Paint, solvent and fine-chemical plants want to load drums, kegs and trays by machine in rooms where gas and dust can ignite. They need a six-axis handling arm that travels along a floor track, serves several stations, and is looked after by the plant's own fitters. A wrong ignition risk or a long stoppage costs far more than the machine, so this is a premium product, though price is still compared.

The control cabinet and air supply stand outside the hazardous room. The track is fixed to a concrete floor. The maker is a medium-sized machine builder with machining, gear cutting, sheet-metal, welding and painting shops. It buys from foundries, forges, extruders, moulders, heat treaters and drive suppliers.

| Need | Target or limit |
|---|---|
| Yearly volume | 60 |
| Payload, gripper included | 210 kg |
| Reach, vertical axis to wrist centre | 2,674 mm |
| Turn about the vertical axis | full circle, ±180° |
| Speed of the three main axes | at least 75°/s |
| Speed of the three wrist axes | at least 90°/s |
| Travel along the floor | at least 3 m, at 0.9 m/s |
| Track length | 5 m, with 0.7 m free behind it |
| Repeatability at the tool | ±0.2 mm |
| Mass without payload | at most 3.5 t |
| Hazardous area | gas zone 1, dust zone 21, to IEC 60079 |
| Sealing of the arm | IP67 |
| Ready to move after switching on | within 20 min |
| Supply | 400 V three-phase, 12 kW; dry air at 0.5 MPa, at most 200 l/min |
| Tool face | ISO 9409-1-160-6-M10 |

---

**What the load asks**

With the lower arm 80° forward and the forearm stretched out, the tool face lies 2.63 m from the shoulder axis. The payload alone makes 210 × 9.81 × 2.63 = 5.4 kN m there. The arm's own weight adds roughly as much again. About the elbow, the payload makes 210 × 9.81 × 1.54 = 3.2 kN m.

**Design decisions**

1. **Keep sparks away from gas by pressurising ordinary motors.** The alternative is a flameproof motor on every axis. A 3 kW one weighs 32 kg, while an ordinary 2.5 kW servo weighs 8.7 kg. Three of them at the elbow would add 70 kg, or 0.74 kN m at the shoulder, which has no such margin. They are also 165 mm wide, and two of the wrist motors stand 114 mm apart. So the arm's six motors sit in sealed steel boxes under slight air pressure. The track motor is flameproof, because on the carriage its mass does no harm.

2. **One air path, proved before power.**
   - Hoses join the arm's boxes in series, and the leads and the air share them.
   - The free volume is about 150 l (estimate). 60 l/min for 15 min gives 900 l, six changes.
   - A two-channel board counts only while air flows. Each channel has its own pressure switch and relay, and either one opens the drives' enable loop.
   - The board is live before the purge, so it has a flameproof case.
   - A restrictor passes 150 l/min at most, and relief valves open at 7 kPa.

3. **Wrist motors behind the elbow.** Motors in the wrist would load the forearm's tip and take sealed hoses across an axis that turns ±360°. Instead, two concentric tubes and a centre shaft run through the forearm, and no cable goes on beyond the elbow. The centre shaft is 28 mm thick and turns at 3,600 rpm. Simply supported at its ends, 1.05 m apart, it would whirl near 3,100 rpm. So it gets another bearing 150 mm behind the front one, which shortens the free span and stiffens that end. Even simply supported, the 0.9 m left would whirl near 4,200 rpm. Spur flanks are hardened but not ground, so the gearing keeps them under 10 m/s. The fastest runs at 9.3 m/s.

4. **A gas-loaded cylinder helps the shoulder.** A 5 kW motor through 200:1 gives 32 × 200 × 0.8 = 5.1 kN m, less than half the full load.
   - The cylinder pulls a pin 156 mm from the axis. Bore 56 and rod 32 leave 1,659 mm², so 215 bar gives 36 kN with the arm upright.
   - At 80° forward it pulls about 44 kN (estimate) on a 155 mm lever, or 6.8 kN m.
   - A coil spring with the same gentle rise, 8 kN over 150 mm, would need about 675 mm of preload compression. Its coils would be far longer than the gas unit.
   - Without the cylinder the load is 5.1 + 6.8 = 11.9 kN m. A 65 N m motor brake would hold 65 × 200 = 13 kN m, too near for an arm that could fall. The usual 1.3 times the load takes 77 N m, so the three main motors have an 80 N m brake, which holds 16 kN m. It is 13 mm longer, and the shoulder's box is deeper by as much.

5. **Drives matched to each axis.** All six use cycloidal reducers, which carry their links on built-in bearings.

| Axis | Load to hold or move | Rated torque | Speed |
|---|---|---|---|
| 1 | about 3,200 kg m² (estimate) | 4.15 kN m | 100°/s |
| 2 | about 5.1 kN m after the cylinder | 5.1 kN m | 90°/s |
| 3 | 3.2 payload + about 1.3 arm | 4.9 kN m | 85°/s |
| 4, 5 | 0.48 kN m payload | 1.3 kN m | 109, 105°/s |
| 6 | off-centre load only | 0.68 kN m | 200°/s |

6. **A full circle needs a stop that moves.** A fixed stop has width and would steal part of the ±180°. A dog in the base swings aside and stops the turret 2° past either end. It is a tapered steel bar, 25 mm thick and 60 mm wide at its root, that bends in a crash: 10 kN m through 30° absorbs 5.2 kJ, against about 4.9 kJ in the loaded arm. It is then replaced. That margin is too thin for an estimated inertia: before release the inertia and the dog's bending moment must be worked out, and the dog made wider if they ask for it.

7. **Cast links, bolted at the reducers.** At 60 a year, patterns pay for hollow shapes that would take many welds. Ductile iron gives stiffness and damping. The lower arm has 13 mm walls. Its narrow section, 240 mm above the shoulder, sees about 22 MPa in bending, so stiffness governs. At the elbow, fifteen M12 screws hold 12.4 kN m by friction against a 12.2 kN m peak. That is too close, so two 16 mm diamond pins add about 6 kN m.

8. **Rack and pinion along the floor.** A 63 mm ball screw with 40 mm lead must turn at 1,350 rpm for 0.9 m/s. Fixed at one end and supported at the other, 3.3 m away, it whirls near 1,000 rpm. A rack has no such limit. The 3 kW motor, a 15:1 gearbox and a 47.7 mm pinion radius give 9.5 × 15 × 0.92 / 0.0477 = 2.7 kN. That accelerates about 1.9 t at 1.4 m/s².

9. **Rigid covers instead of bellows.** Carriage and travel use 1.3 + 3.4 m of the 5 m, which leaves 0.15 m at each end. That is too little for a folded bellows that opens to 3.4 m. Bent sheet covers the rails, and six cast saddles reach under its lip to the guide blocks. The worst block carries about 15 kN (estimate), 107 mm from its saddle's screws: 1.6 kN m. Four M16 at 85 kN each, on a seat relieved along its middle, keep the joint shut to 340 kN × 11.7 mm = 4.0 kN m.

10. **A welded bed on twelve feet.** The beams are 150 × 150 × 12 tube. Between feet 875 mm apart, 15 kN bends one by about 0.05 mm. This repeats, so it costs accuracy rather than repeatability.

11. **Cables that bend gently.** An enclosed chain carries thirteen lines. Its 13 mm power cables bend at 139 mm radius, 10.7 diameters. On the arm, hoses start at or near axes 2 and 3 in swivel fittings and turn like cranks. The limit sensors are intrinsically safe and have their own line.

**Making sixty a year**

- *Links and saddles:* sand cast with 3 mm machining stock. Bearing and reducer seats are bored, then small holes are drilled in jigs.
- *Bed:* sawn tube and cut plate, welded. Rail and rack seats are milled afterwards, since welding distorts them. The bed is longer than the gantry's table, so this is done half a length at a time.
- *Boxes:* 2 mm laser-cut, bent walls welded to plates and frames. Lid screws enter blind threads, so no air passes them.
- *Gears:* 16MnCr5, hobbed and case hardened, with ground bores. Mitre gears are bought.
- *Drive shafts and drive tubes:* turned 42CrMo4.
- *Bought:* motors, reducers, guides, rack, track gearbox, chain, accumulators, seals and Ex fittings.

**Assembly and service**

1. Anchor the floor plates, level the bed, and fit rails, rack and buffers.
2. Lower the carriage on to its blocks. Their screws go in through open holes in its plate. Slide in the covers and close the ends.
3. Bolt down the base, then add reducer 1, the turret and the shoulder drive.
4. Add the lower arm. Pin the balancer with the arm upright, then charge it.
5. Add the elbow with its motors, then the forearm and wrist, built on the bench.
6. Thread the harness, close the boxes, leak-test, and zero each joint with a two-pin gauge.

For service, every gear room has a grease inlet and outlet. Dust must be cleaned out before a box is closed, because purging does not remove it.

**Check against the brief**

- *Volume:* 60 a year suits these processes. Cost: not costed.
- *Payload:* to be tested. Enough torque is not shown: with the centre of mass at the tool face, axis 2 must hold about 5.1 kN m of its rated 5.1, and axis 3 about 4.5 of 4.9. At full stretch axis 2 has nothing left for a load further out, and axis 3 has little. The arm's weight, the cylinder's pull when cold and the motors' heat in their closed boxes are still to be worked out, and the buyer must say how far out the load's centre lies. The cylinder or the drives may have to grow.
- *Reach:* met by calculation. The arm touches the front stop of axis 2 at 80°, so the controller ends its travel at 79°. There the links give 285 + 1,079.8 + 1,309.5 = 2,674.3 mm horizontally. Each degree lost there costs over 3 mm of reach. With a forearm 20 mm shorter, even 80° would leave only 2,658 mm, 16 mm too little.
- *Full circle:* met, ±180°.
- *Axis speeds:* met by the gearing, where the slowest are 85°/s (main) and 105°/s (wrist). To be tested with full load at full stretch: at 75°/s and 80% efficiency, lifting 5.1 kN m at the shoulder takes 8.3 kW from its motor, and 4.5 kN m at the elbow takes 7.4 kW. Both are 5 kW motors, which can give that only briefly. Their torque curves must first show that this lasts for a full lift; if not, these axes need larger motors.
- *Travel:* met, 3.4 m between the buffers and 3.32 m between the limit dogs, at 1 m/s.
- *Track length:* met, 5,000 mm. The chain reaches 554 mm behind it at the end of travel, and about 610 mm with the buffer compressed.
- *Repeatability:* to be tested.
- *Mass:* met by estimate, 2.9 t.
- *Hazardous area and IP67:* to be tested and certified. The rails are only covered, not sealed, and the rack lies open between the beams.
- *Ready in 20 min:* met by calculation, 15 min of purge.
- *Supply:* voltage and air met, 150 l/min at most. The 12 kW is missed in peaks: shoulder and elbow lifting together at 75°/s take 8.3 + 7.4 = 15.7 kW. Before release the drives need an energy store for such peaks, whose power and capacity are still to be worked out. The mean power is to be tested on a real duty, as 25.5 kW of motors are installed.
- *Tool face:* met, with six M10 holes on a 160 mm circle, a 200 mm rim, a 100 mm recess and a 10 mm dowel hole.

Other weak spots: the polyurethane stops of axes 2 and 3 take only a slow overrun, and the fixture for milling the long bed is still to be designed. A fast crash could carry the loaded arm on into someone, so before release both axes need stops that absorb its full-speed energy, still to be worked out; their cast lugs may grow. The model has neither these stops nor the energy store yet: its axes 2 and 3 still end on the polyurethane ones.

design.py (build123d, millimetres) builds the pieces and their assembly, and ends with product, the parts list, where each made piece names the folder of its shop programs. Part 1 of 7:

FILE: design.py
"""Pressurised six-axis arm, 210 kg at 2,674 mm, on a 5 m floor track. The arm points to -x; its near side is -y."""
import math
from collections import namedtuple
from functools import cache, wraps

from build123d import *


# ---------------------------------------------------------------- axes
AXIS1_X, BASE_Z = 1655, 365  # on the track, and the top of the carriage
TURRET_UP, SHOULDER_OUT, SHOULDER_UP = 300, 285, 325
LOWER_ARM, FOREARM_UP, FOREARM, FLANGE_OUT = 1100, 225, 1290, 235
TRAVEL = (-3100, 300)
SIDES = (-1, 1)
STOCK = 3  # machining allowance on castings
EDGE_BREAK = 0.25  # on the cut edges of sheet and plate that a hand meets

# ---------------------------------------------------------------- bed
BED_LENGTH, BED_WIDTH, END_PLATE_T, END_PLATE_Z, END_NOTCH_Z = 4960, 820, 20, (30, 340), 135
BEAM, BEAM_WALL, BEAM_CORNER, BEAM_Z = 150, 12, 18, 155
BEAM_Y, BEAM_IN = (BED_WIDTH - BEAM) / 2, BED_WIDTH / 2 - BEAM
BEAM_TOP, BEAM_BOTTOM = BEAM_Z + BEAM / 2, BEAM_Z - BEAM / 2
CAP_T, CAP_SCREWS = 12, [(0, -45), (0, 45)]
FOOT_PITCH = 875
FOOT_X = [(k - 2.5) * FOOT_PITCH for k in range(6)]
CROSS, STAND = (100, 50), (100, 60)
CROSS_X = [-(BED_LENGTH - CROSS[0]) / 2, *FOOT_X, (BED_LENGTH - CROSS[0]) / 2]
FOOT, FOOT_Z, GUSSET_T, GUSSET_H = (225, 90, 20), 70, 15, 95
FOOT_SCREW_OUT, HOLD_PITCH, GUSSET_X = 52, 55, 101
FLOOR_PLATE, FLOOR_PLATE_OUT, ANCHORS = (280, 140, 20), 5, [(-120, 120), (120, 120)]
ANCHOR_LENGTH, ANCHOR_DOWN = 130, 93  # heights are measured from the underside of the floor plates
PAD, RAIL_SEAT = (130, 16), (55, 4)  # the seat is milled into the welded bed; its inner wall is the rail's datum
PAD_TRIM = 1.5  # milled off the pad's outer edge, on which the cover stands
RAIL_Y, RAIL_Z, RAIL, RAIL_PITCH, RAIL_HOLES, RAIL_SINK = 340, BEAM_TOP + PAD[1] - RAIL_SEAT[1], (45, 32), 105, 24, 17  # low size 45 roller guide
RAIL_LENGTH, LEDGE_LENGTH = BED_LENGTH / 2, 2000  # pads and ledge come in two lengths, as the gantry's table allows
RAIL_SCREW_X = [(k - (RAIL_HOLES - 1) / 2) * RAIL_PITCH for k in range(RAIL_HOLES)]
BED_SCREW_X = [s * RAIL_LENGTH / 2 + x for s in SIDES for x in RAIL_SCREW_X]
BLOCK, BLOCK_TOP = (170, 86), RAIL_Z + 52
BLOCK_SCREWS = [(x, y) for x in (-30, 30) for y in (-30, 0, 30)]
COVER_T, COVER_TOP, COVER_LIP_Z, COVER_GAP = 3, 328, 300, 7  # the gap, to the saddles below and the carriage above, is 2.7 degrees at the cover's bend
PAD_Y = BED_WIDTH / 2 - COVER_T + PAD_TRIM - PAD[0] / 2
COVER_SCREW_X, COVER_SCREW_Z = [(k - 5.5) * 215 for k in range(12)], BEAM_TOP + 6
RACK_MODULE, RACK_HELIX, RACK_PITCH, RACK_SIDE, RACK_LENGTH = 3, 19.53, 10, 29, 2 * LEDGE_LENGTH
RACK_X, RACK_Y, RACK_Z = -450, 219, 215  # RACK_Y: the pitch line
RACK_SCREWS = [((k - 15.5) * 125, 17) for k in range(32)]
LEDGE, LEDGE_STEP, LEDGE_SCREW_X = (35, 25), 5, [565 * k - 1795 for k in range(7)]
TRACK_TEETH, TRACK_RATIO = 30, 15
TRACK_PITCH_R = TRACK_TEETH * RACK_PITCH / (2 * math.pi)
TROUGH_Y, TROUGH_Z, TROUGH, TROUGH_T = -20, BEAM_BOTTOM + STAND[1], (140, 70), 3
CHAIN, CHAIN_Z, CHAIN_UPPER_Z = (124, 66), TROUGH_Z + TROUGH_T, 395
CHAIN_FIXED_X, CHAIN_MOVING_X, CHAIN_TONGUE = 620, AXIS1_X + 880, 50
CHAIN_LOOP_X = 2745  # the chain is long enough for the rear buffer's stroke
CHAIN_SCREWS = [(-CHAIN_TONGUE / 2, -52), (-CHAIN_TONGUE / 2, 52)]
DUCT, DUCT_END_X = (120, 60), 550
FEED_Z, FEED_HOLE, FEED_X = 173, 48, (-1842, -1926, -1988)  # power, signal, and air with the sensors' line cross the near beam
STOP_T, BUFFER, BUFFER_AT = 30, (100, 150), (-150, 245)  # each buffer takes 1,900 kg at 1 m/s
STOP_X = (FOOT_X[0], (BED_LENGTH - STOP_T) / 2)
DOG, DOG_LEAD, DOG_Z, SENSOR_X = (170, 25, 25), 40, (130, 170), -130  # a dog covers its sensor from before the buffer to the end of its stroke
JUNCTION_Z, JUNCTION, JUNCTION_SCREWS = 245, (40, 50, 24), [(0, -31), (0, 31)]  # joins the two sensors to their own line
BRACKET_X, BRACKET_Y, BRACKET, BRACKET_Z, POST = -1912, -520, (445, 330, 5), 40, 40

# ---------------------------------------------------------------- carriage, measured from axis 1
CARRIAGE_X, CARRIAGE_WIDTH, CARRIAGE_T = (-905, 395), 844, 30
CARRIAGE_UNDER = BASE_Z - CARRIAGE_T
SKIRT_T, SKIRT_Z = 8, 242
BLOCK_X = (-795, -390, 302)
# The worst block carries 15 kN, 107 mm outboard of its saddle's screws: 1.6 kN m. The seat is relieved along its middle, so that four M16 at 85 kN keep its two edges shut to 4 kN m
SADDLE, SADDLE_IN, SADDLE_SINK, SADDLE_RELIEF = (180, 180, 85), 213, 23, 20
SADDLE_SCREWS = [(x, -107) for x in (-60, -30, 30, 60)]
SADDLE_SEAT = CARRIAGE_UNDER + 1  # milled into the welded carriage
SADDLE_TOP = COVER_TOP - COVER_T - COVER_GAP
DRIVE_X, DRIVE_Y, DRIVE_MOTOR_Z, DRIVE_MOTOR_OUT = -700, RACK_Y - TRACK_PITCH_R, 580, 115
DRIVE_PLATE, DRIVE_SLOT = (240, 200, 15), 14  # the slots set the pinion's backlash
DRIVE_PLATE_SCREWS = [(x, y - 35) for x in (-98, 98) for y in (-50, 0, 50)]
GEARBOX_SCREWS = [(x, y) for x in (-60, 60) for y in (-60, 60)]
LUBRICATOR_AT, LUBRICATOR_SCREWS = (-455, 255), [(-52, 0), (52, 0)]
STRIKER, TRAY_T, TRAY_END = (40, 100, 140), 8, 930
STRIKER_X = [stop - s * (STOP_T / 2 + BUFFER[1] + STRIKER[0] / 2) - end - AXIS1_X for stop, end, s in zip(STOP_X, TRAVEL, SIDES)]
BRIDGE_X, BRIDGE_Y, BRIDGE_Z = (-320, 50), (-180, 110), 256  # the leads and grease lines are tied to these
DISTRIBUTOR_PLATE, DISTRIBUTOR_Y, DISTRIBUTOR_SCREWS = (110, 100, 12), 95, [(-38, 0), (38, 0)]
MOTOR_GLAND_X, BASE_GLAND_Y, LEAD_Z, GREASE_Z = (-35, 35), (-48, -84, -120), 295, 265
MOTOR_LEAD_HOLES, BASE_LEAD_HOLES = [(DRIVE_X + x, y) for x, y in zip(MOTOR_GLAND_X, (-48, -78))], [(280, y) for y in BASE_GLAND_Y]
LUBRICATOR_HOLE, LEAD_HOLE = (LUBRICATOR_AT[0] - 20, LUBRICATOR_AT[1] - 80), 24
LEAD_HOLES = [*MOTOR_LEAD_HOLES, *BASE_LEAD_HOLES, LUBRICATOR_HOLE]

Motor = namedtuple("Motor", "side stator brake encoder pilot circle screw shaft reach key")
MAIN_MOTOR = Motor(180, 205, 68, 40, 114.3, 200, 12, 35, 79, (10, 3))
WRIST_MOTOR = Motor(100, 175, 42, 33, 95, 115, 6, 24, 63, (8, 3))
TRACK_MOTOR = Motor(165, 200, 60, 60, 114.3, 200, 10, 28, 58, (8, 3))
MOTOR_FLANGE, MOTOR_PILOT, MOTOR_SHOULDER = 18, 12, 13


def ring(r, angles):
    """Spots on a circle: a count, or a list of angles."""
    angles = [(k + 0.5) * 360 / angles for k in range(angles)] if isinstance(angles, int) else angles
    return [(r * math.cos(math.radians(a)), r * math.sin(math.radians(a))) for a in angles]


def groups(first, step, count):
    """Three groups of angles, between the reducer's three cranks."""
    return [first + 120 * g + step * (k - (count - 1) / 2) for g in range(3) for k in range(count)]


# flange: its two faces, measured from the output face. All their screws are of class 12.9, in zinc flake.
# Friction alone holds 12,400 N m at axis 3 and 2,300 N m at axis 6; two hardened dowels add 6,000 and 700 N m.
# The register centres the link, so both are diamond pins, relieved toward the axis: they bear only round the circle.
Reducer = namedtuple("Reducer", "outside pilot carrier length flange case_spots case_screw out_spots out_screw input ratio dowels dowel", defaults=[(), 0])
REDUCER1 = Reducer(520, 445, 430, 185, (65, 115), ring(243, 16), 12, ring(185, (108, 99, 30, 21, 12, 3, *range(333, 192, -10))), 12, 160, 37.34)
REDUCER2 = Reducer(395, 353, 310, 170, (30, 55), ring(187, 16), 12, ring(115, groups(60, 20, 4)), 16, 56, 200)
REDUCER3 = Reducer(325, 284, 252, 138, (40, 70), ring(152, 16), 12, ring(100, groups(95, 15, 5)), 12, 56, 200, ring(100, (35, 275)), 16)
REDUCER4 = Reducer(240, 199, 184, 100, (27, 51), ring(110, 12), 10, ring(73, 12), 10, 86, 53)
REDUCER5 = Reducer(221, 186, 168, 80, (25, 45), ring(102, 12), 10, ring(62, groups(0, 20, 4)), 10, 50, 53)
REDUCER6 = Reducer(189, 150, 130, 68, (23, 43), ring(86, 8), 8, ring(39, 10), 10, 24, 81, ring(51, (0, 144)), 8)
REGISTER = 5  # how deep a carrier sits in its link
LEAD_IN = 1.5  # depth of the 30 degree chamfer at the mouth of a bore

# ---------------------------------------------------------------- base and turret
BASE_SIDE, BASE_CORNER, BASE_FOOT, BASE_TOP, BASE_REAR = 764, 280, 32, 235, 435
BASE_SCREWS = [(a * x, b * y) for a in SIDES for b in SIDES for x, y in ((305, 222), (222, 305))]
BASE_DOWELS, BASE_JACKS = [(-268, -268), (268, 268)], [(-268, 268), (268, -268)]  # a round dowel, and a diamond pin that is relieved toward it
BASE_BOX_Z, BASE_BOX_SCREWS = 108, [(y, z) for y in (-235, 0, 235) for z in (40, 140)]
# Four ribs inside the cone, behind the fork pockets' corners, let the foot feed the rim as the casting freezes
FEED_RIB_X, FEED_RIB = (118, 162), [(278, -STOCK), (325, -STOCK), (325, 45), (300, 95), (300, 140), (245, 140), (245, 160), (212, 160), (212, 140, 10)]
TURRET_R, DECK, CABLE_BORE = 310, 50, 126
SUMP_R, SUMP_FLOOR, BORE_SEAL = (226, 238), (96, 108), (170, 13)  # the base closes the grease room under reducer 1
GUARD_TUBE, GUARD_BORE = (125, TURRET_UP + DECK - SUMP_FLOOR[0] + 6), 116
# A dog in the base, which a lug under the turret swings over, stops axis 1 two degrees past each end of its full circle
# It is made to bend, and is replaced after a crash: 10 kN m through 30 degrees take the 4.9 kJ of the loaded arm at full reach and speed.
DOG1_X, DOG1_Z, DOG1_SWING, DOG1_BOSS_X, DOG1_LIP = (264, 289), 110, 17, 318.5, 162  # the lip of its pocket is what it bends over
DOG1_ROOT, DOG1_TIP = (30, 55), (16, 162)  # half its width, and how far from the pivot
LUG1_HALF, LUG1_FLANK = 11, 24.5  # the lug's flanks lie flat on the dog
MOTOR1_MODULE, MOTOR1_TEETH, PEDESTAL = 2.5, (24, 108), 85
MOTOR1_ANGLE = 70
MOTOR1_AT, = ring(MOTOR1_MODULE * sum(MOTOR1_TEETH) / 2, [MOTOR1_ANGLE])
SHOULDER = (-SHOULDER_OUT, SHOULDER_UP)
FACE2_Y, RING2_BACK = -30, 185  # output face of reducer 2, and the motor's seat
TRUNNION, BALANCER_Y, CHEEK_IN, CHEEK_T, CRANK = (275, SHOULDER_UP), -150, 108, 28, 156
CHEEK_FACE = CHEEK_IN + CHEEK_T + 6
TRUNNION_SCREWS = ring(36, 4)
STOP_PAD, RANGE2, RANGE3 = (40, 24), (-60, 80), (-83, 90)
PAD2_AT, BACK_PAD2_AT = (-457, -62, 174), (-372, -50, 106)
TURRET_BOSSES, TURRET_BOSS_Y = [(-110, -28), (120, -28)], -316
SUPPORT_ROWS = [(-35, -285, -100, -110, 150), (10, -332, -110, -66, 174), (55, -380, -120, -14, 184), (120, -428, -120, 14, 184), (190, -448, -122, 28, 182)]
# Two corners of the hollow support are filled, so that the deck feeds the ring as the casting freezes: outline, from y, to y
FEED_PADS = [([(-170, 30), (-100, 30), (-100, 175), (-170, 175)], 115, 200), ([(-480, 30), (-315, 30), (-400, 175), (-480, 175)], -50, 70)]

# ---------------------------------------------------------------- lower arm: rows of height, front, rear, near, far
ARM_ROWS = [(20, -160, 135, -186, -32), (130, -152, 108, -195, -32), (240, -144, 50, -205, -32), (350, -137, 58, -213, -32),
            (460, -131, 88, -216, -33), (570, -126, 113, -216, -38), (680, -122, 120, -213, -47), (790, -119, 119, -208, -60),
            (900, -120, 120, -203, -74), (1010, -140, 140, -200, -79), (1120, -156, 156, -198, -79)]
ARM_WALL, HUB_R, HUB_FLOOR, HEAD_R, HEAD_FLOOR, FACE3_Y = 13, 188, -62, 160, -125, -80
ARM_PAD_Y, ARM_PAD_Z, ARM_PAD_SCREWS = -225, (345, 835), (-45, 35)
BAR, ARM_BOX_Z = (330, 40, 40), 590
PAD3_AT = (99, -45, LOWER_ARM - 184)  # one on each end of a rib behind the head
HEAD_LUG, HUB_LUG = (25, 164), (-162, -86)
CRANK_LUGS, CRANK_FORK, CRANK_SCREWS = (-192, -105), 42, ring(27, (90, 210, 330))
CRANK_RELIEF = 0.5  # under the tip of the pin
CRANK_TIE = (62, 135, 30)  # the lugs run up into the shank's rear wall, round this circle
FORK_ROOT = 15  # radius at the end of the slot between them
# Both hoses of the arm's box pass through the arm in sleeves, and a stay holds them outside the sweep of the turret's hoses
SLEEVE_HOLE, SLEEVE_X, SLEEVE_Z, SLEEVE_Y = 52, 20, (668, 758), (-220, -38)
STAY, STAY_FOOT, STAY_ANGLE, STAY_RING = (420, 130, 6), (-102, -45), 22, 395
STAY_Z = sum(SLEEVE_Z) / 2
STAY_SCREWS = [(-80, STAY_Z + s * 42) for s in SIDES]

# ---------------------------------------------------------------- elbow and forearm, measured from axis 3
RING3_R, RING3_BACK = 164, 100
CASE_X, CASE_HALF, CASE_Z, CASE_LID_T = (-215, -135), 122, (130, 382), 25
# The web between ring and gear case is solid under the case's rear wall, and runs into it with a radius on top, on the near side and on the far side
ELBOW_BLEND_TOP, ELBOW_BLEND_NEAR, ELBOW_BLEND_FAR, ELBOW_FILLET = 25, 80, 30, 15
ELBOW_WEB = [(CASE_X[0] + 2, 178), (CASE_X[1] - 4, 178), (CASE_X[1] + 4, 143, ELBOW_BLEND_TOP), (-20, 160), (0, 0), (-80, -138), (CASE_X[0] + 2, -25, 25)]
ELBOW_COVE = [(0, 30), (0, 125), (-32, 125), (-32, 108), (-12, 92, 25)]  # under the case and its stop lug
CASE_SCREWS = [(s * y, z) for s in SIDES for y, z in ((106, 358), (106, 295), (100, 152))]
CASE_DOWELS = [(s * 106, 185) for s in SIDES]  # a round dowel, and a diamond pin that is relieved toward it
# No machine here grinds flanks, so the trains are geared to stay under 10 m/s, in fluid grease
WRIST_MODULE, WRIST_TEETH, SIDE_TEETH = 2, (24, 92), (24, 31, 32)  # side pinion, idler and gear
PINION_ANGLES = [90 + s * 7.5 * 360 / WRIST_TEETH[1] for s in (1, -1)]  # motors 4 and 5 stand 15 teeth apart
PINION_SPOTS = [(y, FOREARM_UP + z) for y, z in ring(WRIST_MODULE * sum(WRIST_TEETH) / 2, PINION_ANGLES)]
WRIST_MOTOR_SPOTS = [*PINION_SPOTS, (0, FOREARM_UP)]
FOREARM_D, FOREARM_SCREWS, FOREARM_PILOT, SPIGOT = 150, ring(93, 8), 100, 2.5
FOREARM_START = CASE_X[0] - CASE_LID_T
FACE4_X = 239  # output face of reducer 4, behind the wrist centre
FOREARM_LENGTH = FOREARM + FOREARM_START - FACE4_X - REDUCER4.flange[1]
WEB, WEB_SEAL = (FOREARM_LENGTH - 74, FOREARM_LENGTH - 60), (70, 90, 10)  # closes the grease room behind reducer 4
# Lip seals keep the elbow's grease out of the forearm and out of both tubes: shaft, seat, width
TUBE4_SEAL, TUBE5_SEAL, SHAFT6_SEAL = (75, 90, 8), (54, 76, 8), (36, 62, 7)
VALVE_BOX_Y, VALVE_BOX_AT, VALVE_BOX_SCREWS = 126, (-320, 288), [(-180, 262), (-180, 314)]

# ---------------------------------------------------------------- wrist, measured from its centre
NECK_D, FACE5_Y, FACE6_X, BARREL5_BACK = 116, 130, -208, 39
SIDE_SHAFT_X = -110
SIDE_CENTRES = [WRIST_MODULE * (a + b) / 2 for a, b in zip(SIDE_TEETH, SIDE_TEETH[1:])]
IDLER_ANGLE = math.degrees(math.acos((SIDE_SHAFT_X ** 2 + SIDE_CENTRES[0] ** 2 - SIDE_CENTRES[1] ** 2) / (2 * SIDE_SHAFT_X * SIDE_CENTRES[0])))
IDLER_AT, = ring(SIDE_CENTRES[0], [IDLER_ANGLE])
CROSS_BEARINGS, CIRCLIP, SHIM, SIDE_FACE = (46, 67, 79), (42.5, 1.85), 2, (91, 108)  # along a cross shaft: where each 6203 starts and the second ends
FLANGE_D, FLANGE_RECESS, FLANGE_SINK = 200, 8, 10
SIDE_CASE_Y, SIDE_FLOOR_Y, SIDE_COVER_T = (-112, -61), -88, 10
TILT_SEAL, TILT_SHOULDER_Y = (65, 85, 8), -71  # closes the side gears' room outside bearing 6912, which lies against that shoulder
SIDE_COVER_SCREWS = [*ring(77, (0, 60, -60)), (-60, 68), (-60, -68), (-143, 52), (-143, -52)]
TILT_PAD_Y, TILT_ARM_T, TILT_SINK, TILT_SCREWS = 112, 31, 17, [(-145, z) for z in (-48, -16, 16, 48)]  # four M16 of class 12.9 carry axis 5's torque by friction
TILT_DOWELS = [(-154, s * 32) for s in SIDES]  # a round dowel and a diamond pin
Mitre = namedtuple("Mitre", "module teeth face back hub bore key")
LARGE_MITRE, SMALL_MITRE = Mitre(2.5, 34, 14, 64, 60, 45, (8, 2)), Mitre(2, 24, 10, 40, 34, 17, (5, 2))
LARGE_KEY, SMALL_KEY, KEY_DEPTH = (8, 18), (5, 14), 3  # width, length; 5 high
TIGHT, SNUG = 0.04, 0.012  # interference of press fits, and of bearing seats
PLAY, EASY = 0.04, 0.16  # clearance of pins and small spigots, and of large ones
DIAMOND_LAND, DOWEL_POSITION = {8: 1.6, 10: 2.5, 16: 3.5}, 0.04  # lands as DIN 6321 C; the zone in which a dowel's hole lies

# ---------------------------------------------------------------- balancer, measured from its trunnions
# Charged to 110 bar of nitrogen and filled with oil to 215 bar, arm upright: it pulls 36 kN there and 44 kN at 80 degrees,
# which leaves axis 2 at most 5,100 N m to hold, loaded or empty. A fast stroke at 40 C reaches 325 bar
BOTTLE_D, BOTTLE_Z, BOTTLE_END = 114, 103, 150
HEAD_X, YOKE, BORE, ROD_D, PIN_D = (-250, -200), (70, 200, 90), 56, 32, 35
TIE_SCREWS = [(y, z) for y in (-52, 52) for z in (-24, 24)]
PISTON_BANDS, BAND_T, PISTON_GROOVE = ((4, 10), (26, 32)), 1.5, (45, 16, 20.2)
# The rod seal lies in a closed groove, ISO 5597 32 x 40 x 6.3, between a lip on the oil side and a close land that backs its heel
GALLERY, SEAL_LIP, SEAL_GROOVE, ROD_BUSH, WIPER = 26, 2, 6.3, 8, 4  # lengths along the rod
SEAL_LAND = ROD_D + 0.3
OIL_WAY, GAUGE_Z = (HEAD_X[1] - 18, 0), 60
FILL_FACE, GAUGE_FACE = BOTTLE_Z + 61, 64  # flats milled across the head's cut edge, on which the ports' seals bear
EYE_X = SHOULDER[0] + CRANK - TRUNNION[0]

# ---------------------------------------------------------------- sealed boxes
BOX_WALL, BOX_BEND, BOX_PLATE, BOX_FRAME, BOX_RIM, GASKET_T, GASKET_SET = 2, 10, 5, 12, 18, 2, 1.7
# span: x0, x1, y0, y1 across the box; start, depth: along it; glands: x, y, thread in the lid
Case = namedtuple("Case", "span start depth glands")
MOTOR_BOX = Case((-113, 167, -113, 113), 0, 380, [(100, 52, 63)])
ELBOW_BOX = MOTOR_BOX._replace(glands=[(0, 0, 50)])  # its hose enters on axis 3, and so only twists
SHOULDER_BOX = Case((-155, 155, -125, 245), 72, 348, [(75, -40, 50)])
MOTOR_WALL_GLAND, SHOULDER_WALL_GLAND, TRUNK_THREAD = (100, 280), (80, 276), 63
WRIST_BOX = Case((-272, 272, -59, 185), 65, 375, [(70, 15, 50), (160, 70, 32)])
ARM_BOX = Case((-150, 150, -220, 220), 0, 190, [])
BASE_BOX = Case((-270, 270, -102, 102), 0, 315, [(TROUGH_Y, 25, 63), (TROUGH_Y, -50, 50), (TROUGH_Y + 60, -58, 20), (-150, -45, 20), (150, 0, 32)])  # power, signal, air, breather, relief
TRACK_BOX = Case((-168, 168, -148, 148), 0, 175, [])
VALVE_BOX = Case((-93, 93, -58, 58), 0, 160, [(48, 0, 32), (-54, 0, 20), (0, 20, 20)])
SNOUT, NECK_R, NECK_JOIN = (-122, 122, -59, 185), 186, 0.4
ARM_BOX_LUGS = [(x, y) for x in (-130, 130) for y in (ARM_PAD_Z[0] - ARM_BOX_Z, ARM_PAD_Z[1] - ARM_BOX_Z)]
TRACK_BOX_Z, TRACK_BOX_LUGS = 187, [(x, y) for x in (-198, 198) for y in (-118, 128)]
ARM_BOX_GLANDS = [(SLEEVE_X, z - ARM_BOX_Z, 50) for z in SLEEVE_Z]
BASE_BOX_GLANDS = [(70, -58, TRUNK_THREAD), *[(y, -62, size) for y, size in zip(BASE_GLAND_Y, (20, 20, 16))]]
TRACK_BOX_GLANDS = [(x - BRACKET_X, FEED_Z - TRACK_BOX_Z, size) for x, size in zip((*FEED_X, FEED_X[2] - 28), (63, 50, 20, 16))]
TRACK_BOX_SOCKETS, SOCKET_THREAD = [(-42, 52), (50, 52)], 63  # in the wall that looks along the track, where the plugs have room
AIR_INLET, SENSOR_SOCKET, TRACK_RELIEF = (67, -85, 32), (-90, -85, 20), (-12, -88, 32)
# Hoses are antistatic conduits of 54 x 48 from the base to the shoulder, and of 42 x 36 from there on
TRUNK, HOSE, EXHAUST, HOLDER_WALL = 54, 42, 25, 5
BASE_HOLDER_X, RISER_Y, RISER_HOLDER_Z = 365, 10, 200
TERMINAL, TERMINAL_SCREWS, BUSH, EARTH_UP = (110, 36, 34), [(-48, 0), (48, 0)], 8, 20  # on welded bushes, so that no screw pierces a box
STRIP, STRIP_SCREWS = 215, [(-100.5, 0), (100.5, 0)]
BACK_SCREWS, WRIST_BACK_SCREWS = ring(78, 4), [(0, 62), (0, 140)]  # hold a box when its motor is out
HANDLE, ARM_HANDLE_AT, TRACK_HANDLE_AT = 120, (20, -170), (120, 0)
BOARD, BOARD_SCREWS, STANDOFF = (120, 80, 1.6), [(x, y) for x in (-55, 55) for y in (-35, 35)], 6
BOARD_PLUGS = (-25, -13, 4, 24)
EX_CASE, EX_WALL, EX_CASE_AT, BOARD_X, REGULATOR_AT = (180, 116, 78), 14, (-122, 20), -12, (-150, 25)  # the purge board's flameproof case
EX_EARS, EX_SCREWS, EX_GLANDS = [(x, y) for x in (-97, 97) for y in (-48, 48)], [(x, y) for x in (-82, 82) for y in (-50, 50)], [(-19, 56), (19, 56)]

# ---------------------------------------------------------------- an inlet and an outlet for each gear room: the link, its face, the spot and the wall
BASE_PORT, RING_PORT, BARREL_PORT = (303, (0, 161)), (SHOULDER_UP + 203, (-SHOULDER_OUT, 130)), (-61, (0, -10))  # these stand on bosses
GREASE_PLUGS = [
    ("base", "+y", *BASE_PORT, 82), ("turret", "+z", DECK + STOCK, (-40, -110), 25),
    ("lower arm", "-y", HUB_FLOOR - STOCK, (0, 0), 35), ("turret", "+z", *RING_PORT, 33),
    ("lower arm", "-y", HEAD_FLOOR - STOCK, (0, LOWER_ARM), 20), ("elbow", "+x", RING3_R, (50, 0), 28),
    ("elbow", "+z", CASE_Z[1], (-185, 0), 26), ("elbow", "+y", CASE_HALF, (-185, 212), 26),
    ("forearm", "-x", -REDUCER4.outside / 2, (0, FOREARM_LENGTH - 45), 18), ("forearm", "-y", -REDUCER4.outside / 2, (0, FOREARM_LENGTH - 45), 18),
    ("tilt arm", "+y", FACE5_Y - REGISTER + TILT_ARM_T, (0, 0), TILT_ARM_T - REGISTER), ("wrist body", "-z", *BARREL_PORT, 14),
    ("side cover", "-y", SIDE_CASE_Y[0] - SIDE_COVER_T, (-70, 0), SIDE_COVER_T), ("tilt housing", "-z", -85, (0, -100), 15),
    ("tilt housing", "-z", -96, (-145, 0), 23),  # its inlet is the plug in the tool flange
]

# ---------------------------------------------------------------- a 6 H7 hole on each side of every joint: a two-pin gauge enters both only at the axis' zero
ZERO_HOLES = [
    ("base", "+y", 305, (0, 226)), ("turret", "+y", TURRET_R, (0, -26)),
    ("turret", "-y", FACE2_Y + REDUCER2.flange[1] - STOCK, (-474, 218)), ("lower arm", "-y", HUB_FLOOR - STOCK, HUB_LUG),
    ("lower arm", "+x", HEAD_R, (-100, LOWER_ARM)), ("elbow", "+x", RING3_R, (20, 0)),
    ("forearm", "-y", -REDUCER4.outside / 2, (0, FOREARM_LENGTH - 15)), ("wrist body", "-z", -92, (FACE4_X - 13, 0)),
    ("wrist body", "-z", -117, (0, 70)), ("tilt arm", "-z", -94, (0, FACE5_Y + 10)),
    ("tilt housing", "-z", -96, (-157, 0)), ("tool flange", "+y", FLANGE_D / 2, (0, 17)),
]

# ---------------------------------------------------------------- ISO screws
PITCH = {3: 0.5, 4: 0.7, 5: 0.8, 6: 1, 8: 1.25, 10: 1.5, 12: 1.75, 16: 2, 20: 2.5, 24: 3}
CLEARANCE = {3: 3.4, 4: 4.5, 5: 5.5, 6: 6.6, 8: 9, 10: 11, 12: 13.5, 16: 17.5, 20: 22}
CAP_HEAD = {3: 5.5, 4: 7, 5: 8.5, 6: 10, 8: 13, 10: 16, 12: 18, 16: 24, 20: 30}
HEX_KEY = {3: 2.5, 4: 3, 5: 4, 6: 5, 8: 6, 10: 8, 12: 10, 16: 14, 20: 17}
COUNTERBORE = {4: 8, 5: 10, 6: 11, 8: 15, 10: 18, 12: 20, 16: 25}
SUNK_HEAD = 2.24
CUT = Mode.SUBTRACT


# ================================================================ sketches and features
class Side(namedtuple("Side", "way level centre", defaults=[(0, 0)])):
    """A flat face that looks along way ("+z", "-y", ...). Spots on it are (x, y), (x, z) or (y, z), from its centre."""

    @property
    def normal(self):
        return Vector(*[(axis == self.way[1]) * int(self.way[0] + "1") for axis in "xyz"])

    def point(self, u=0, v=0, out=0):
        place = [self.centre[0] + u, self.centre[1] + v]
        place.insert("xyz".index(self.way[1]), self.level)
        return Vector(*place) + self.normal * out

    def at(self, u=0, v=0, out=0):
        return Plane(self.point(u, v, out), (0, 1, 0) if self.way[1] == "x" else (1, 0, 0), self.normal).location

    def each(self, spots, out=0):
        return [self.at(u, v, out) for u, v in spots]


def across(axis, level):
    """The sketch plane square to an axis, with the same two coordinates as a Side."""
    return {"x": Plane.YZ.offset(level), "y": Plane.XZ.offset(-level), "z": Plane.XY.offset(level)}[axis]


def outline(corners):
    """A face through corners (u, v) or (u, v, radius)."""
    points, edges, ends = [Vector(*c[:2]) for c in corners], [], []
    for k, corner in enumerate(corners):
        here, radius = points[k], corner[2] if len(corner) > 2 else 0
        a, b = (points[k - 1] - here).normalized(), (points[(k + 1) % len(points)] - here).normalized()
        half = math.acos(max(-1, min(1, a.dot(b)))) / 2
        ends.append((here + a * (radius / math.tan(half)), here + b * (radius / math.tan(half))))
        if radius:
            edges.append(Edge.make_three_point_arc(ends[k][0], here + (a + b).normalized() * (radius / math.sin(half) - radius), ends[k][1]))
    edges += [Edge.make_line(ends[k - 1][1], ends[k][0]) for k in range(len(ends)) if (ends[k - 1][1] - ends[k][0]).length > 1e-6]
    return Face(Wire(edges))


def oblong(u0, u1, v0, v1, radius=0):
    return outline([(u0, v0, radius), (u1, v0, radius), (u1, v1, radius), (u0, v1, radius)])


def disc(d, u=0, v=0):
    return Face(Wire.make_circle(d / 2, Plane((u, v, 0))))


def hexagon(flats):
    return outline(ring(flats / math.sqrt(3), range(0, 360, 60)))


def hull(circles):
    """A face drawn tight round circles (u, v, radius) that are listed anticlockwise."""
    ways = []
    for (u0, v0, r0), (u1, v1, r1) in zip(circles, circles[1:] + circles[:1]):
        ways.append(math.atan2(v1 - v0, u1 - u0) - math.acos((r0 - r1) / math.hypot(u1 - u0, v1 - v0)))
    on = lambda c, a: Vector(c[0] + c[2] * math.cos(a), c[1] + c[2] * math.sin(a))
    edges = []
    for k, c in enumerate(circles):
        middle = ways[k - 1] + (ways[k] - ways[k - 1]) % math.tau / 2
        edges += [Edge.make_three_point_arc(on(c, ways[k - 1]), on(c, middle), on(c, ways[k])), Edge.make_line(on(c, ways[k]), on(circles[(k + 1) % len(circles)], ways[k]))]
    return Face(Wire(edges))


def inset(corners, by):
    """The corners of an anticlockwise polygon, moved inward."""
    moved = []
    for k, here in enumerate(corners):
        a, b = (Vector(*here[:2]) - Vector(*corners[k - 1][:2])).normalized(), (Vector(*corners[(k + 1) % len(corners)][:2]) - Vector(*here[:2])).normalized()
        shift = Vector(-a.Y - b.Y, a.X + b.X) * (by / (1 + a.dot(b)))
        moved.append((here[0] + shift.X, here[1] + shift.Y))
    return moved


FEATURES = []  # the features of the piece in hand; the machining programs are written from them


def piece(make):
    """Builds a piece once, and keeps its features as make_<piece>.features."""
    @cache
    @wraps(make)
    def built():
        FEATURES.clear()
        part = make()
        built.features = FEATURES[:]
        return part
    return built


def noted(kind, **sizes):
    FEATURES.append(dict(kind=kind, **sizes))


def prism(sketch, axis, start, end, mode=Mode.ADD, edge=0):
    """Extrudes a sketch along an axis from start to end; edge rounds both rims."""
    solid = extrude(across(axis, start) * sketch, end - start, Side("+" + axis, 0).normal, mode=Mode.PRIVATE).solid()
    if edge:
        levels = solid.edges().group_by(Axis((0, 0, 0), Side("+" + axis, 0).normal))
        solid = solid.fillet(edge, levels[0] + levels[-1])
    add(solid, mode=mode)


def block(x, y, z, mode=Mode.ADD):
    prism(oblong(*x, *y), "z", *z, mode)


def drum(d, axis, start, end, centre=(0, 0), mode=Mode.ADD, edge=0):
    prism(disc(d, *centre), axis, start, end, mode, edge)


def spun(profile, axis="z", centre=(0, 0), mode=Mode.ADD):
    """Revolves a profile of (radius, position along the axis[, corner radius])."""
    add(Side("+" + axis, 0, centre).at() * Solid.revolve(Plane.XZ * outline(profile), 360, Axis.Z), mode=mode)


def stepped(steps, lead):
    """The (radius, z) line of steps (diameter, from, to). lead chamfers each outer corner: plus on a shaft, minus in a bore."""
    line = []
    for k, (d, z0, z1) in enumerate(steps):
        free = [not 0 <= j < len(steps) or (d - steps[j][0]) * math.copysign(1, lead) > 2.5 * abs(lead) for j in (k - 1, k + 1)]
        line += [(d / 2 - lead, z0), (d / 2, z0 + abs(lead))] if free[0] else [(d / 2, z0)]
        line += [(d / 2, z1 - abs(lead)), (d / 2 - lead, z1)] if free[1] else [(d / 2, z1)]
    return line


def turned(outside, inside=(), lead=0.5, threads=()):
    """A round piece along z from its outer and inner steps; threads: (size, pitch, from, to, male)."""
    bore = stepped(inside, -lead) if inside else [(0, outside[0][1]), (0, outside[-1][2])]
    spun(stepped(outside, lead) + bore[::-1])
    noted("turned", outside=outside, inside=inside, lead=lead, threads=threads)


def rims(axis):
    """The edges at both ends of the piece in hand."""
    levels = edges().group_by(Axis((0, 0, 0), Side("+" + axis, 0).normal))
    return levels[0] + levels[-1]


def break_edges(cut_edges):
    chamfer(cut_edges, EDGE_BREAK)
    noted("edge break")


def plate(sketch, t, axis="z", start=0, handled=False):
    """A flat blank cut from sheet or plate; handled: its edges are broken."""
    prism(sketch, axis, start, start + t)
    if handled:
        break_edges(rims(axis))
    noted("plate", sketch=sketch, t=t, axis=axis, start=start)


def section(kind, w, h, axis, start, end, wall=0, r=0, centre=(0, 0)):
    """A length of flat bar ("rect") or tube ("box"), w by h as a Side sees it."""
    shape = oblong(-w / 2, w / 2, -h / 2, h / 2, r)
    if wall:
        shape -= oblong(wall - w / 2, w / 2 - wall, wall - h / 2, h / 2 - wall, max(r - wall, 0))
    prism(Pos(*centre) * shape, axis, start, end)
    noted("section", type=kind, w=w, h=h, axis=axis, start=start, end=end, wall=wall, r=r, centre=centre)


def folded(path, t, r, axis, start, end, handled=False):
    """Sheet bent to the left at each corner of path, which is its outer face; r is the inner radius; handled: its edges are broken."""
    def square_end(here, a, b):
        way = (Vector(*b) - Vector(*a)).normalized()
        return here[0] - way.Y * t, here[1] + way.X * t
    inner = [(*c, r) for c in inset(path, t)[1:-1]]
    prism(outline([path[0], *[(*c, r + t) for c in path[1:-1]], path[-1], square_end(path[-1], *path[-2:]), *inner[::-1], square_end(path[0], *path[:2])]), axis, start, end)
    if handled:
        tips = [Side("+" + axis, (start + end) / 2).point(*c) for c in (path[0], path[-1], square_end(path[0], *path[:2]), square_end(path[-1], *path[-2:]))]
        break_edges(rims(axis) + [edges().sort_by(lambda edge: (edge.center() - tip).length)[0] for tip in tips])
    noted("folded", path=path, t=t, r=r, axis=axis, start=start, end=end)


def sink(side, spots, profile):
    """Cuts a round form of (radius, depth) at each spot."""
    tool = Solid.revolve(Plane.XZ * outline([(0, -profile[0][1]), *[(r, -z) for r, z in profile], (0, -profile[-1][1])]), 360, Axis.Z)
    add([at * tool for at in side.each(spots)], mode=CUT)


def holes(side, spots, d, depth, through=True, reamed=False):
    below = [(d / 2 - 0.125, depth), (d / 2 - 0.125, depth + 0.5)] if reamed and not through else []
    sink(side, spots, [(d / 2, 0), (d / 2, depth), *below])
    noted("hole", side=side, spots=spots, d=d, depth=depth, through=through, reamed=reamed)


def access_holes(side, spots, d, depth):
    """Through holes that stay open, with their mouths countersunk 0.5."""
    sink(side, spots, [(d / 2 + 0.5, 0), (d / 2, 0.5), (d / 2, depth)])
    noted("hole", side=side, spots=spots, d=d, depth=depth, through=True, countersink=d + 1)


def window(side, sketch, depth):
    prism(sketch, side.way[1], *sorted((side.level, side.level - int(side.way[0] + "1") * depth)), CUT)
    noted("window", side=side, sketch=sketch)


def screw_holes(side, spots, size, depth, sunk=0, countersunk=False):
    """Clearance holes; sunk: the depth of a counterbore."""
    d = CLEARANCE[size]
    mouth = [(COUNTERBORE[size] / 2, 0), (COUNTERBORE[size] / 2, sunk), (d / 2, sunk)] if sunk else [(d / 2, 0)]
    if countersunk:
        mouth = [(SUNK_HEAD * size / 2, 0), (d / 2, (SUNK_HEAD * size - d) / 2)]
    sink(side, spots, [*mouth, (d / 2, depth)])
    noted("hole", side=side, spots=spots, d=d, depth=depth, through=True, counterbore=sunk and (COUNTERBORE[size], sunk), countersink=countersunk and SUNK_HEAD * size)


def tapped(side, spots, size, depth, through=False, pitch=None):
    """Threads at their major diameter; a blind one is drilled two pitches deeper."""
    pitch = pitch or PITCH[size]
    core = round(size - pitch + 0.001, 1)
    drilled = depth if through else depth + 2 * pitch
    sink(side, spots, [(size / 2, 0), (size / 2, depth)] + ([] if through else [(core / 2, depth), (core / 2, drilled)]))
    noted("hole", side=side, spots=spots, d=core, depth=drilled, through=through, thread=(size, pitch, depth))


def lead_in(side, d, room, spots=((0, 0),), down=0):
    """The chamfer of a bore whose mouth lies down below side, and which goes on for room."""
    flare = math.tan(math.radians(30))
    sink(side, spots, [(d / 2 + flare * (LEAD_IN + 0.5), down - 0.5), (d / 2 - flare * 0.1, down + LEAD_IN + 0.1)])
    noted("lead", side=side, spots=spots, d=d, depth=down + LEAD_IN, room=room - LEAD_IN)


def seat(side, d, depth, core=0, above=STOCK, spots=((0, 0),), mouth=0):
    """A machined round face or bore, depth below side. core: the hole that is already there; above: the stock on side; mouth: where its lead-in lies, if it has one."""
    sink(side, spots, [(d / 2, -above), (d / 2, depth)])
    noted("seat", side=side, spots=spots, d=d, depth=depth, core=core, above=above)
    if depth and mouth is not None:
        lead_in(side, d, depth - mouth, spots, mouth)


def groove(side, d, width, depth, holds="circlip"):
    """A groove in a bore; depth is that of its floor."""
    sink(side, [(0, 0)], [(d / 2, depth - width), (d / 2, depth)])
    noted("groove", side=side, d=d, width=width, depth=depth, holds=holds)


def flat(side, u, v, depth=0, above=STOCK, r=10):
    """A milled face or step over the spans u and v, depth below side."""
    prism(Pos(*side.centre) * oblong(*u, *v, r), side.way[1], *sorted(side.level + int(side.way[0] + "1") * o for o in (above, -depth)), CUT)
    noted("flat", side=side, u=u, v=v, depth=depth, above=above, r=r)


def service_holes(link):
    """A link's grease ports and zeroing holes."""
    for _, way, level, spot, wall in (port for port in GREASE_PLUGS if port[0] == link):
        if wall > 35:
            holes(Side(way, level), [spot], 9, wall)
        tapped(Side(way, level), [spot], 10, wall if wall <= 35 else 12, True, 1)
    for _, way, level, spot in (hole for hole in ZERO_HOLES if hole[0] == link):
        holes(Side(way, level), [spot], 6, 9, False, True)


def keyseat(d, z, key):
    """A round-ended seat on the +x side of a shaft along z."""
    flat(Side("+x", d / 2), (-key[0] / 2, key[0] / 2), (z - key[1] / 2, z + key[1] / 2), KEY_DEPTH, 0.5, key[0] / 2)


def keyway(d, key, start, end):
    """A keyway (width, height over the shaft) on the +x side of a bore along z."""
    block((0, d / 2 + key[1] + 0.3), (-key[0] / 2, key[0] / 2), (start, end), CUT)
    noted("keyway", w=key[0], to=d / 2 + key[1] + 0.3, start=start, end=end)


def involute(module, teeth, backlash, angle=20, addendum=None, over=0):
    """One flank from root to tip, as (radius, angle from the middle of the gap)."""
    pitch_r, addendum = module * teeth / 2, addendum or module
    base = pitch_r * math.cos(math.radians(angle))
    roll = lambda r: math.sqrt(max((r / base) ** 2 - 1, 0)) - math.acos(min(base / r, 1))
    half_gap = lambda r: (math.pi * module + 2 * backlash) / (4 * pitch_r) + roll(r) - roll(pitch_r)
    root, start, tip = pitch_r - 1.25 * addendum, pitch_r - 0.82 * addendum, pitch_r + addendum + over
    fillet_points = [(root + rise * addendum, half_gap(start) - back * addendum / root) for rise, back in ((0, 0.35), (0.14, 0.125))]
    return [*fillet_points, *[(r, half_gap(r)) for r in (start, pitch_r, tip)]]


def gear(module, teeth, **form):
    """An involute wheel with a gap on +x."""
    flank, pitch, edges = involute(module, teeth, 0.06 * module, **form), math.tau / teeth, []
    for k in range(teeth):
        polar = lambda r, a: Vector(r * math.cos(a + k * pitch), r * math.sin(a + k * pitch))
        up, down = [polar(r, a) for r, a in flank], [polar(r, pitch - a) for r, a in flank]
        edges += [Edge.make_line(polar(flank[0][0], -flank[0][1]), up[0]), Edge.make_three_point_arc(*up[:3]), Edge.make_three_point_arc(*up[2:]),
                  Edge.make_line(up[-1], down[-1]), Edge.make_three_point_arc(*down[:1:-1]), Edge.make_three_point_arc(*down[2::-1])]
    return Face(Wire(edges))


def hobbed(module, teeth, start, end):
    prism(disc(module * (teeth + 3)) - gear(module, teeth, over=0.2), "z", start, end, CUT)
    noted("teeth", module=module, teeth=teeth, start=start, end=end, backlash=0.06 * module)


def meshed(turn, teeth, way, mate_teeth):
    """How far a wheel is turned to mesh with one that is turned by turn, and from which it lies along way."""
    return (way + 180 - (0.5 - (way - turn) * teeth / 360) * 360 / mate_teeth) % (360 / mate_teeth)


def motor_spots(motor):
    return ring(motor.circle / 2, 4)


# ================================================================ bed
def beam(side):
    """The rail screws' threads run on from the pad into the top wall."""
    section("box", BEAM, BEAM, "x", -BED_LENGTH / 2, BED_LENGTH / 2, BEAM_WALL, BEAM_CORNER)
    tapped(Side("+z", BEAM / 2), [(x, side * (RAIL_Y - BEAM_Y)) for x in BED_SCREW_X], 12, BEAM_WALL, True)


@piece
def make_far_beam():
    with BuildPart() as p:
        beam(1)
    return p.part


@piece
def make_near_beam():
    with BuildPart() as p:
        beam(-1)
        for way, s in (("-y", -1), ("+y", 1)):
            holes(Side(way, s * BEAM / 2), [(x, FEED_Z - BEAM_Z) for x in FEED_X], FEED_HOLE, BEAM_WALL)
    return p.part


@piece
def make_beam_cap():
    half = BEAM / 2 - BEAM_WALL
    with BuildPart() as p:
        plate(oblong(-half, half, -half, half, 8), CAP_T, "x", -CAP_T)
        tapped(Side("+x", 0), CAP_SCREWS, 12, CAP_T, True)
    return p.part


@piece
def make_cross_member():
    with BuildPart() as p:
        section("box", *CROSS, "y", -BED_WIDTH / 2, BED_WIDTH / 2, 6, 9)
        break_edges(rims("y"))
    return p.part


@piece
def make_trough_stand():
    with BuildPart() as p:
        section("box", 80, STAND[1], "y", -TROUGH[0] / 2, TROUGH[0] / 2, 4, 6)
    return p.part


@piece
def make_rail_pad():
    floor, datum, end = PAD[1] / 2 - RAIL_SEAT[1], RAIL_Y - RAIL[0] / 2 - PAD_Y, RAIL_LENGTH / 2
    with BuildPart() as p:
        section("rect", *PAD, "x", -end, end)
        flat(Side("+z", PAD[1] / 2), (-end - 15, end + 15), (datum, datum + RAIL_SEAT[0]), RAIL_SEAT[1], 0.5)
        tapped(Side("+z", floor), [(x, RAIL_Y - PAD_Y) for x in RAIL_SCREW_X], 12, PAD[1] - RAIL_SEAT[1], True)
        flat(Side("+y", PAD[0] / 2 - PAD_TRIM), (-end - 15, end + 15), (-PAD[1] / 2 - 2, PAD[1] / 2 + 2), 0, PAD_TRIM + 0.5, 9)
        tapped(Side("+y", PAD[0] / 2 - PAD_TRIM), [(x, COVER_SCREW_Z - BEAM_TOP - PAD[1] / 2) for x in COVER_SCREW_X], 5, 10)
    return p.part

def ledge(half):
    """One length, measured from the rack's middle. The rack's back lies against a milled shoulder"""
    middle, (x0, x1) = BEAM_IN - LEDGE[0] / 2, sorted((0, half * LEDGE_LENGTH))
    section("rect", *LEDGE, "x", x0, x1)
    flat(Side("+z", LEDGE[1] / 2, ((x0 + x1) / 2, 0)), (-LEDGE_LENGTH / 2 - 15, LEDGE_LENGTH / 2 + 15), (-LEDGE[0] / 2 - 10, RACK_Y + RACK_SIDE - RACK_MODULE - middle), LEDGE_STEP, 0.5)
    tapped(Side("+z", LEDGE[1] / 2 - LEDGE_STEP), [(u, RACK_Y + v - middle) for u, v in RACK_SCREWS if x0 < u < x1], 8, LEDGE[1] - LEDGE_STEP, True)
    tapped(Side("-y", -LEDGE[0] / 2), [(x, -LEDGE_STEP / 2) for x in LEDGE_SCREW_X if x0 < x < x1], 8, 14)  # for the clamps that set the rack


@piece
def make_rack_ledge():
    with BuildPart() as p:
        ledge(-1)
    return p.part


@piece
def make_rear_rack_ledge():
    with BuildPart() as p:
        ledge(1)
    return p.part


@piece
def make_end_plate():
    y, (z0, z1) = BED_WIDTH / 2, END_PLATE_Z
    with BuildPart() as p:
        plate(outline([(-y, z0, 3), (y, z0, 3), (y, z1, 3), (BEAM_IN, z1, 3), (BEAM_IN, END_NOTCH_Z, 5), (-BEAM_IN, END_NOTCH_Z, 5), (-BEAM_IN, z1, 3), (-y, z1, 3)]), END_PLATE_T, "x", handled=True)
        screw_holes(Side("+x", END_PLATE_T), [(s * BEAM_Y, BEAM_Z + z) for s in SIDES for _, z in CAP_SCREWS], 12, END_PLATE_T, countersunk=True)
    return p.part


HOLD_SPOTS, LEVEL_SPOT = [(s * HOLD_PITCH, FOOT_SCREW_OUT) for s in SIDES], [(0, FOOT_SCREW_OUT)]  # y runs out from the beam


@piece
def make_foot_plate():
    with BuildPart() as p:
        plate(oblong(-FOOT[0] / 2, FOOT[0] / 2, 0, FOOT[1], 2), FOOT[2], handled=True)
        screw_holes(Side("+z", FOOT[2]), HOLD_SPOTS, 16, FOOT[2])
        tapped(Side("+z", FOOT[2]), LEVEL_SPOT, 20, FOOT[2], True)
    return p.part


@piece
def make_gusset():
    with BuildPart() as p:
        plate(outline([(0, 0), (FOOT[1] - 4, 0), (FOOT[1] - 4, 10, 5), (16, GUSSET_H, 5), (0, GUSSET_H)]), GUSSET_T, "x", -GUSSET_T / 2, handled=True)
    return p.part


@piece
def make_foot_back():
    with BuildPart() as p:
        section("rect", 12, GUSSET_H - 5, "x", GUSSET_T / 2 - GUSSET_X, GUSSET_X - GUSSET_T / 2, centre=(6, (GUSSET_H - 5) / 2))
    return p.part


@piece
def make_floor_plate():
    with BuildPart() as p:
        plate(oblong(-FLOOR_PLATE[0] / 2, FLOOR_PLATE[0] / 2, FLOOR_PLATE_OUT, FLOOR_PLATE_OUT + FLOOR_PLATE[1], 5), FLOOR_PLATE[2], handled=True)
        tapped(Side("+z", FLOOR_PLATE[2]), HOLD_SPOTS, 16, FLOOR_PLATE[2], True)
        screw_holes(Side("+z", FLOOR_PLATE[2]), ANCHORS, 16, FLOOR_PLATE[2])
    return p.part


@piece
def make_guide_cover():
    """Two lengths a side, as the laser's table allows"""
    y = BED_WIDTH / 2
    with BuildPart() as p:
        folded([(y, BEAM_TOP + 0.5), (y, COVER_TOP), (BEAM_IN, COVER_TOP), (BEAM_IN, COVER_LIP_Z)], COVER_T, 3, "x", 0.2 - BED_LENGTH / 4, BED_LENGTH / 4 - 0.2, handled=True)
        screw_holes(Side("+y", y), [(x, COVER_SCREW_Z) for x in COVER_SCREW_X], 5, COVER_T)
    return p.part


def trough(start, end):
    y, h = TROUGH[0] / 2, TROUGH[1]
    folded([(-y, h), (-y, 0), (y, 0), (y, h)], TROUGH_T, 3, "x", start, end, handled=True)


@piece
def make_front_trough():
    with BuildPart() as p:
        trough(-BED_LENGTH / 2, 0)
        holes(Side("-y", -TROUGH[0] / 2), [(x, FEED_Z - TROUGH_Z) for x in FEED_X], FEED_HOLE, TROUGH_T)
        holes(Side("-y", -TROUGH[0] / 2), [(15 - BED_LENGTH / 2, z) for z in (25, 55)], 6.6, TROUGH_T)
    return p.part


@piece
def make_rear_trough():
    with BuildPart() as p:
        trough(0, BED_LENGTH / 2)
        screw_holes(Side("+z", TROUGH_T), [(CHAIN_FIXED_X + x, y) for x, y in CHAIN_SCREWS], 6, TROUGH_T)
    return p.part


@piece
def make_duct():
    with BuildPart() as p:
        section("box", *DUCT, "x", -BED_LENGTH / 2, DUCT_END_X, 3, 5)
        holes(Side("-y", -DUCT[0] / 2), [(x, FEED_Z - CHAIN_Z - DUCT[1] / 2) for x in FEED_X], FEED_HOLE, 3)
        holes(Side("+z", DUCT[1] / 2), [(x, 15) for x in (-2090, -2010)], 9, 3)
    return p.part


@piece
def make_stop_plate():
    """Stepped, so that the saddles pass over it."""
    (y, z), r = BUFFER_AT, BUFFER[0] / 2
    with BuildPart() as p:
        plate(outline([(-BEAM_IN, BEAM_BOTTOM), (y + r + 5, BEAM_BOTTOM), (y + r + 5, z + r, 30), (y - r, z + r, 30), (y - r, BEAM_TOP, 8), (-BEAM_IN, BEAM_TOP)]), STOP_T, "x", -STOP_T / 2)
        tapped(Side("+x", STOP_T / 2), [BUFFER_AT], 12, STOP_T, True)
    return p.part


@piece
def make_limit_dog():
    with BuildPart() as p:
        section("rect", DOG[2], DOG[1], "x", -DOG[0] / 2, DOG[0] / 2)
    return p.part


@piece
def make_bracket_post():
    with BuildPart() as p:
        section("box", POST, 100, "y", 0, -BRACKET_Y - BRACKET[2] - BED_WIDTH / 2, 4, 6)
    return p.part


@piece
def make_box_bracket():
    w, h, t = BRACKET
    with BuildPart() as p:
        folded([(55, h), (0, h), (0, 0)], t, 5, "x", -w / 2, w / 2, handled=True)
        window(Side("-y", 0), oblong(-122, 122, 22, 200, 10), t)
        break_edges([edge for face in p.faces() for wire in face.inner_wires() for edge in wire.edges()])
        screw_holes(Side("-y", 0), [(x, TRACK_BOX_Z - BRACKET_Z + z) for x, z in TRACK_BOX_LUGS], 8, t)
    return p.part


# ================================================================ carriage
def saddle_spots(spots):
    return [(x + u, s * (RAIL_Y + v)) for x in BLOCK_X for s in SIDES for u, v in spots]


def moved(spots, x, y):
    return [(x + u, y + v) for u, v in spots]


@piece
def make_carriage_plate():
    top = Side("+z", BASE_Z)
    with BuildPart() as p:
        plate(oblong(*CARRIAGE_X, -CARRIAGE_WIDTH / 2, CARRIAGE_WIDTH / 2, 2) - disc(80, DRIVE_X, DRIVE_Y), CARRIAGE_T, "z", CARRIAGE_UNDER, handled=True)
        access_holes(top, saddle_spots(BLOCK_SCREWS), 24, CARRIAGE_T)  # the block screws go down through these
        holes(top, LEAD_HOLES, LEAD_HOLE, CARRIAGE_T)
        holes(top, BASE_DOWELS, 16, CARRIAGE_T, reamed=True)
        tapped(top, BASE_SCREWS, 20, CARRIAGE_T, True)
        tapped(top, moved(DRIVE_PLATE_SCREWS, DRIVE_X, DRIVE_Y), 10, 20)
        tapped(top, moved(LUBRICATOR_SCREWS, *LUBRICATOR_AT), 6, 14)
        for x, y in saddle_spots([(0, SADDLE_SCREWS[0][1])]):
            flat(Side("-z", CARRIAGE_UNDER, (x, y)), (-SADDLE[0] / 2 - 10, SADDLE[0] / 2 + 10), (-24, 24), SADDLE_SEAT - CARRIAGE_UNDER, 0.5)
        tapped(Side("-z", SADDLE_SEAT), saddle_spots(SADDLE_SCREWS), 16, 19.5)
    return p.part


@piece
def make_skirt():
    with BuildPart() as p:
        plate(oblong(*CARRIAGE_X, SKIRT_Z, CARRIAGE_UNDER), SKIRT_T, "y", -SKIRT_T / 2, handled=True)
    return p.part


@piece
def make_striker():
    with BuildPart() as p:
        section("rect", *STRIKER[:2], "z", -STRIKER[2], 0)
    return p.part


@piece
def make_cable_bridge():
    y0, y1 = BRIDGE_Y
    with BuildPart() as p:
        folded([(y0, CARRIAGE_UNDER), (y0, BRIDGE_Z), (y1, BRIDGE_Z), (y1, CARRIAGE_UNDER)], 3, 3, "x", -15, 15)
    return p.part


@piece
def make_distributor_plate():
    w, h, t = DISTRIBUTOR_PLATE
    with BuildPart() as p:
        plate(outline([(-w / 2, 0), (-w / 2, -h, 5), (w / 2, -h, 5), (w / 2, 0)]), t, "x")
        tapped(Side("+x", t, (0, -h / 2)), DISTRIBUTOR_SCREWS, 5, t, True)
    return p.part


@piece
def make_sensor_plate():
    with BuildPart() as p:
        plate(oblong(-30, 30, DOG_Z[0] - 22, CARRIAGE_UNDER), 8, "y")
        tapped(Side("-y", 0), [(0, z) for z in DOG_Z], 18, 8, True, 1)
        tapped(Side("+y", 8, (0, JUNCTION_Z)), JUNCTION_SCREWS, 4, 8, True)
    return p.part


@piece
def make_box_tray():
    y, x = BASE_BOX.span[1] + 6, BASE_REAR + BASE_BOX.depth + 4
    with BuildPart() as p:
        plate(outline([(CARRIAGE_X[1], -y), (x, -y, 10), (x, TROUGH_Y - 75, 10), (TRAY_END, TROUGH_Y - 75, 10), (TRAY_END, TROUGH_Y + 75, 10), (x, TROUGH_Y + 75, 10), (x, y, 10), (CARRIAGE_X[1], y)]), TRAY_T, "z", BASE_Z - TRAY_T, handled=True)
    return p.part


@piece
def make_chain_block():
    with BuildPart() as p:
        section("rect", 60, CHAIN_UPPER_Z - BASE_Z, "y", -12, 12, centre=(5, 0))
        tapped(Side("+z", (CHAIN_UPPER_Z - BASE_Z) / 2), [(0, 0)], 6, 14)
    return p.part


@cache
def saddle_casting():
    """Sits on a guide block and reaches under the cover's lip; y is measured from the rail. A rounded relief lies at the tongue's root."""
    length, width, high = SADDLE
    y0, z0, lip, side = SADDLE_IN - RAIL_Y, SADDLE_SEAT - high, BEAM_IN - RAIL_Y, -BLOCK[1] / 2 - 4
    with BuildPart() as p:
        prism(outline([(y0, z0, 3), (side, z0, 8), (side, BLOCK_TOP + 1, 3.5), (side + 7, BLOCK_TOP + 1, 2), (side + 9, BLOCK_TOP - STOCK), (y0 + width, BLOCK_TOP - STOCK), (y0 + width, SADDLE_TOP + STOCK),
                       (lip + 9, SADDLE_TOP + STOCK), (lip + 9, COVER_LIP_Z - COVER_GAP, 7), (lip - 7, COVER_LIP_Z - COVER_GAP, 7), (lip - 7, SADDLE_SEAT + STOCK), (y0, SADDLE_SEAT + STOCK)]), "x", -length / 2, length / 2)
    return p.part
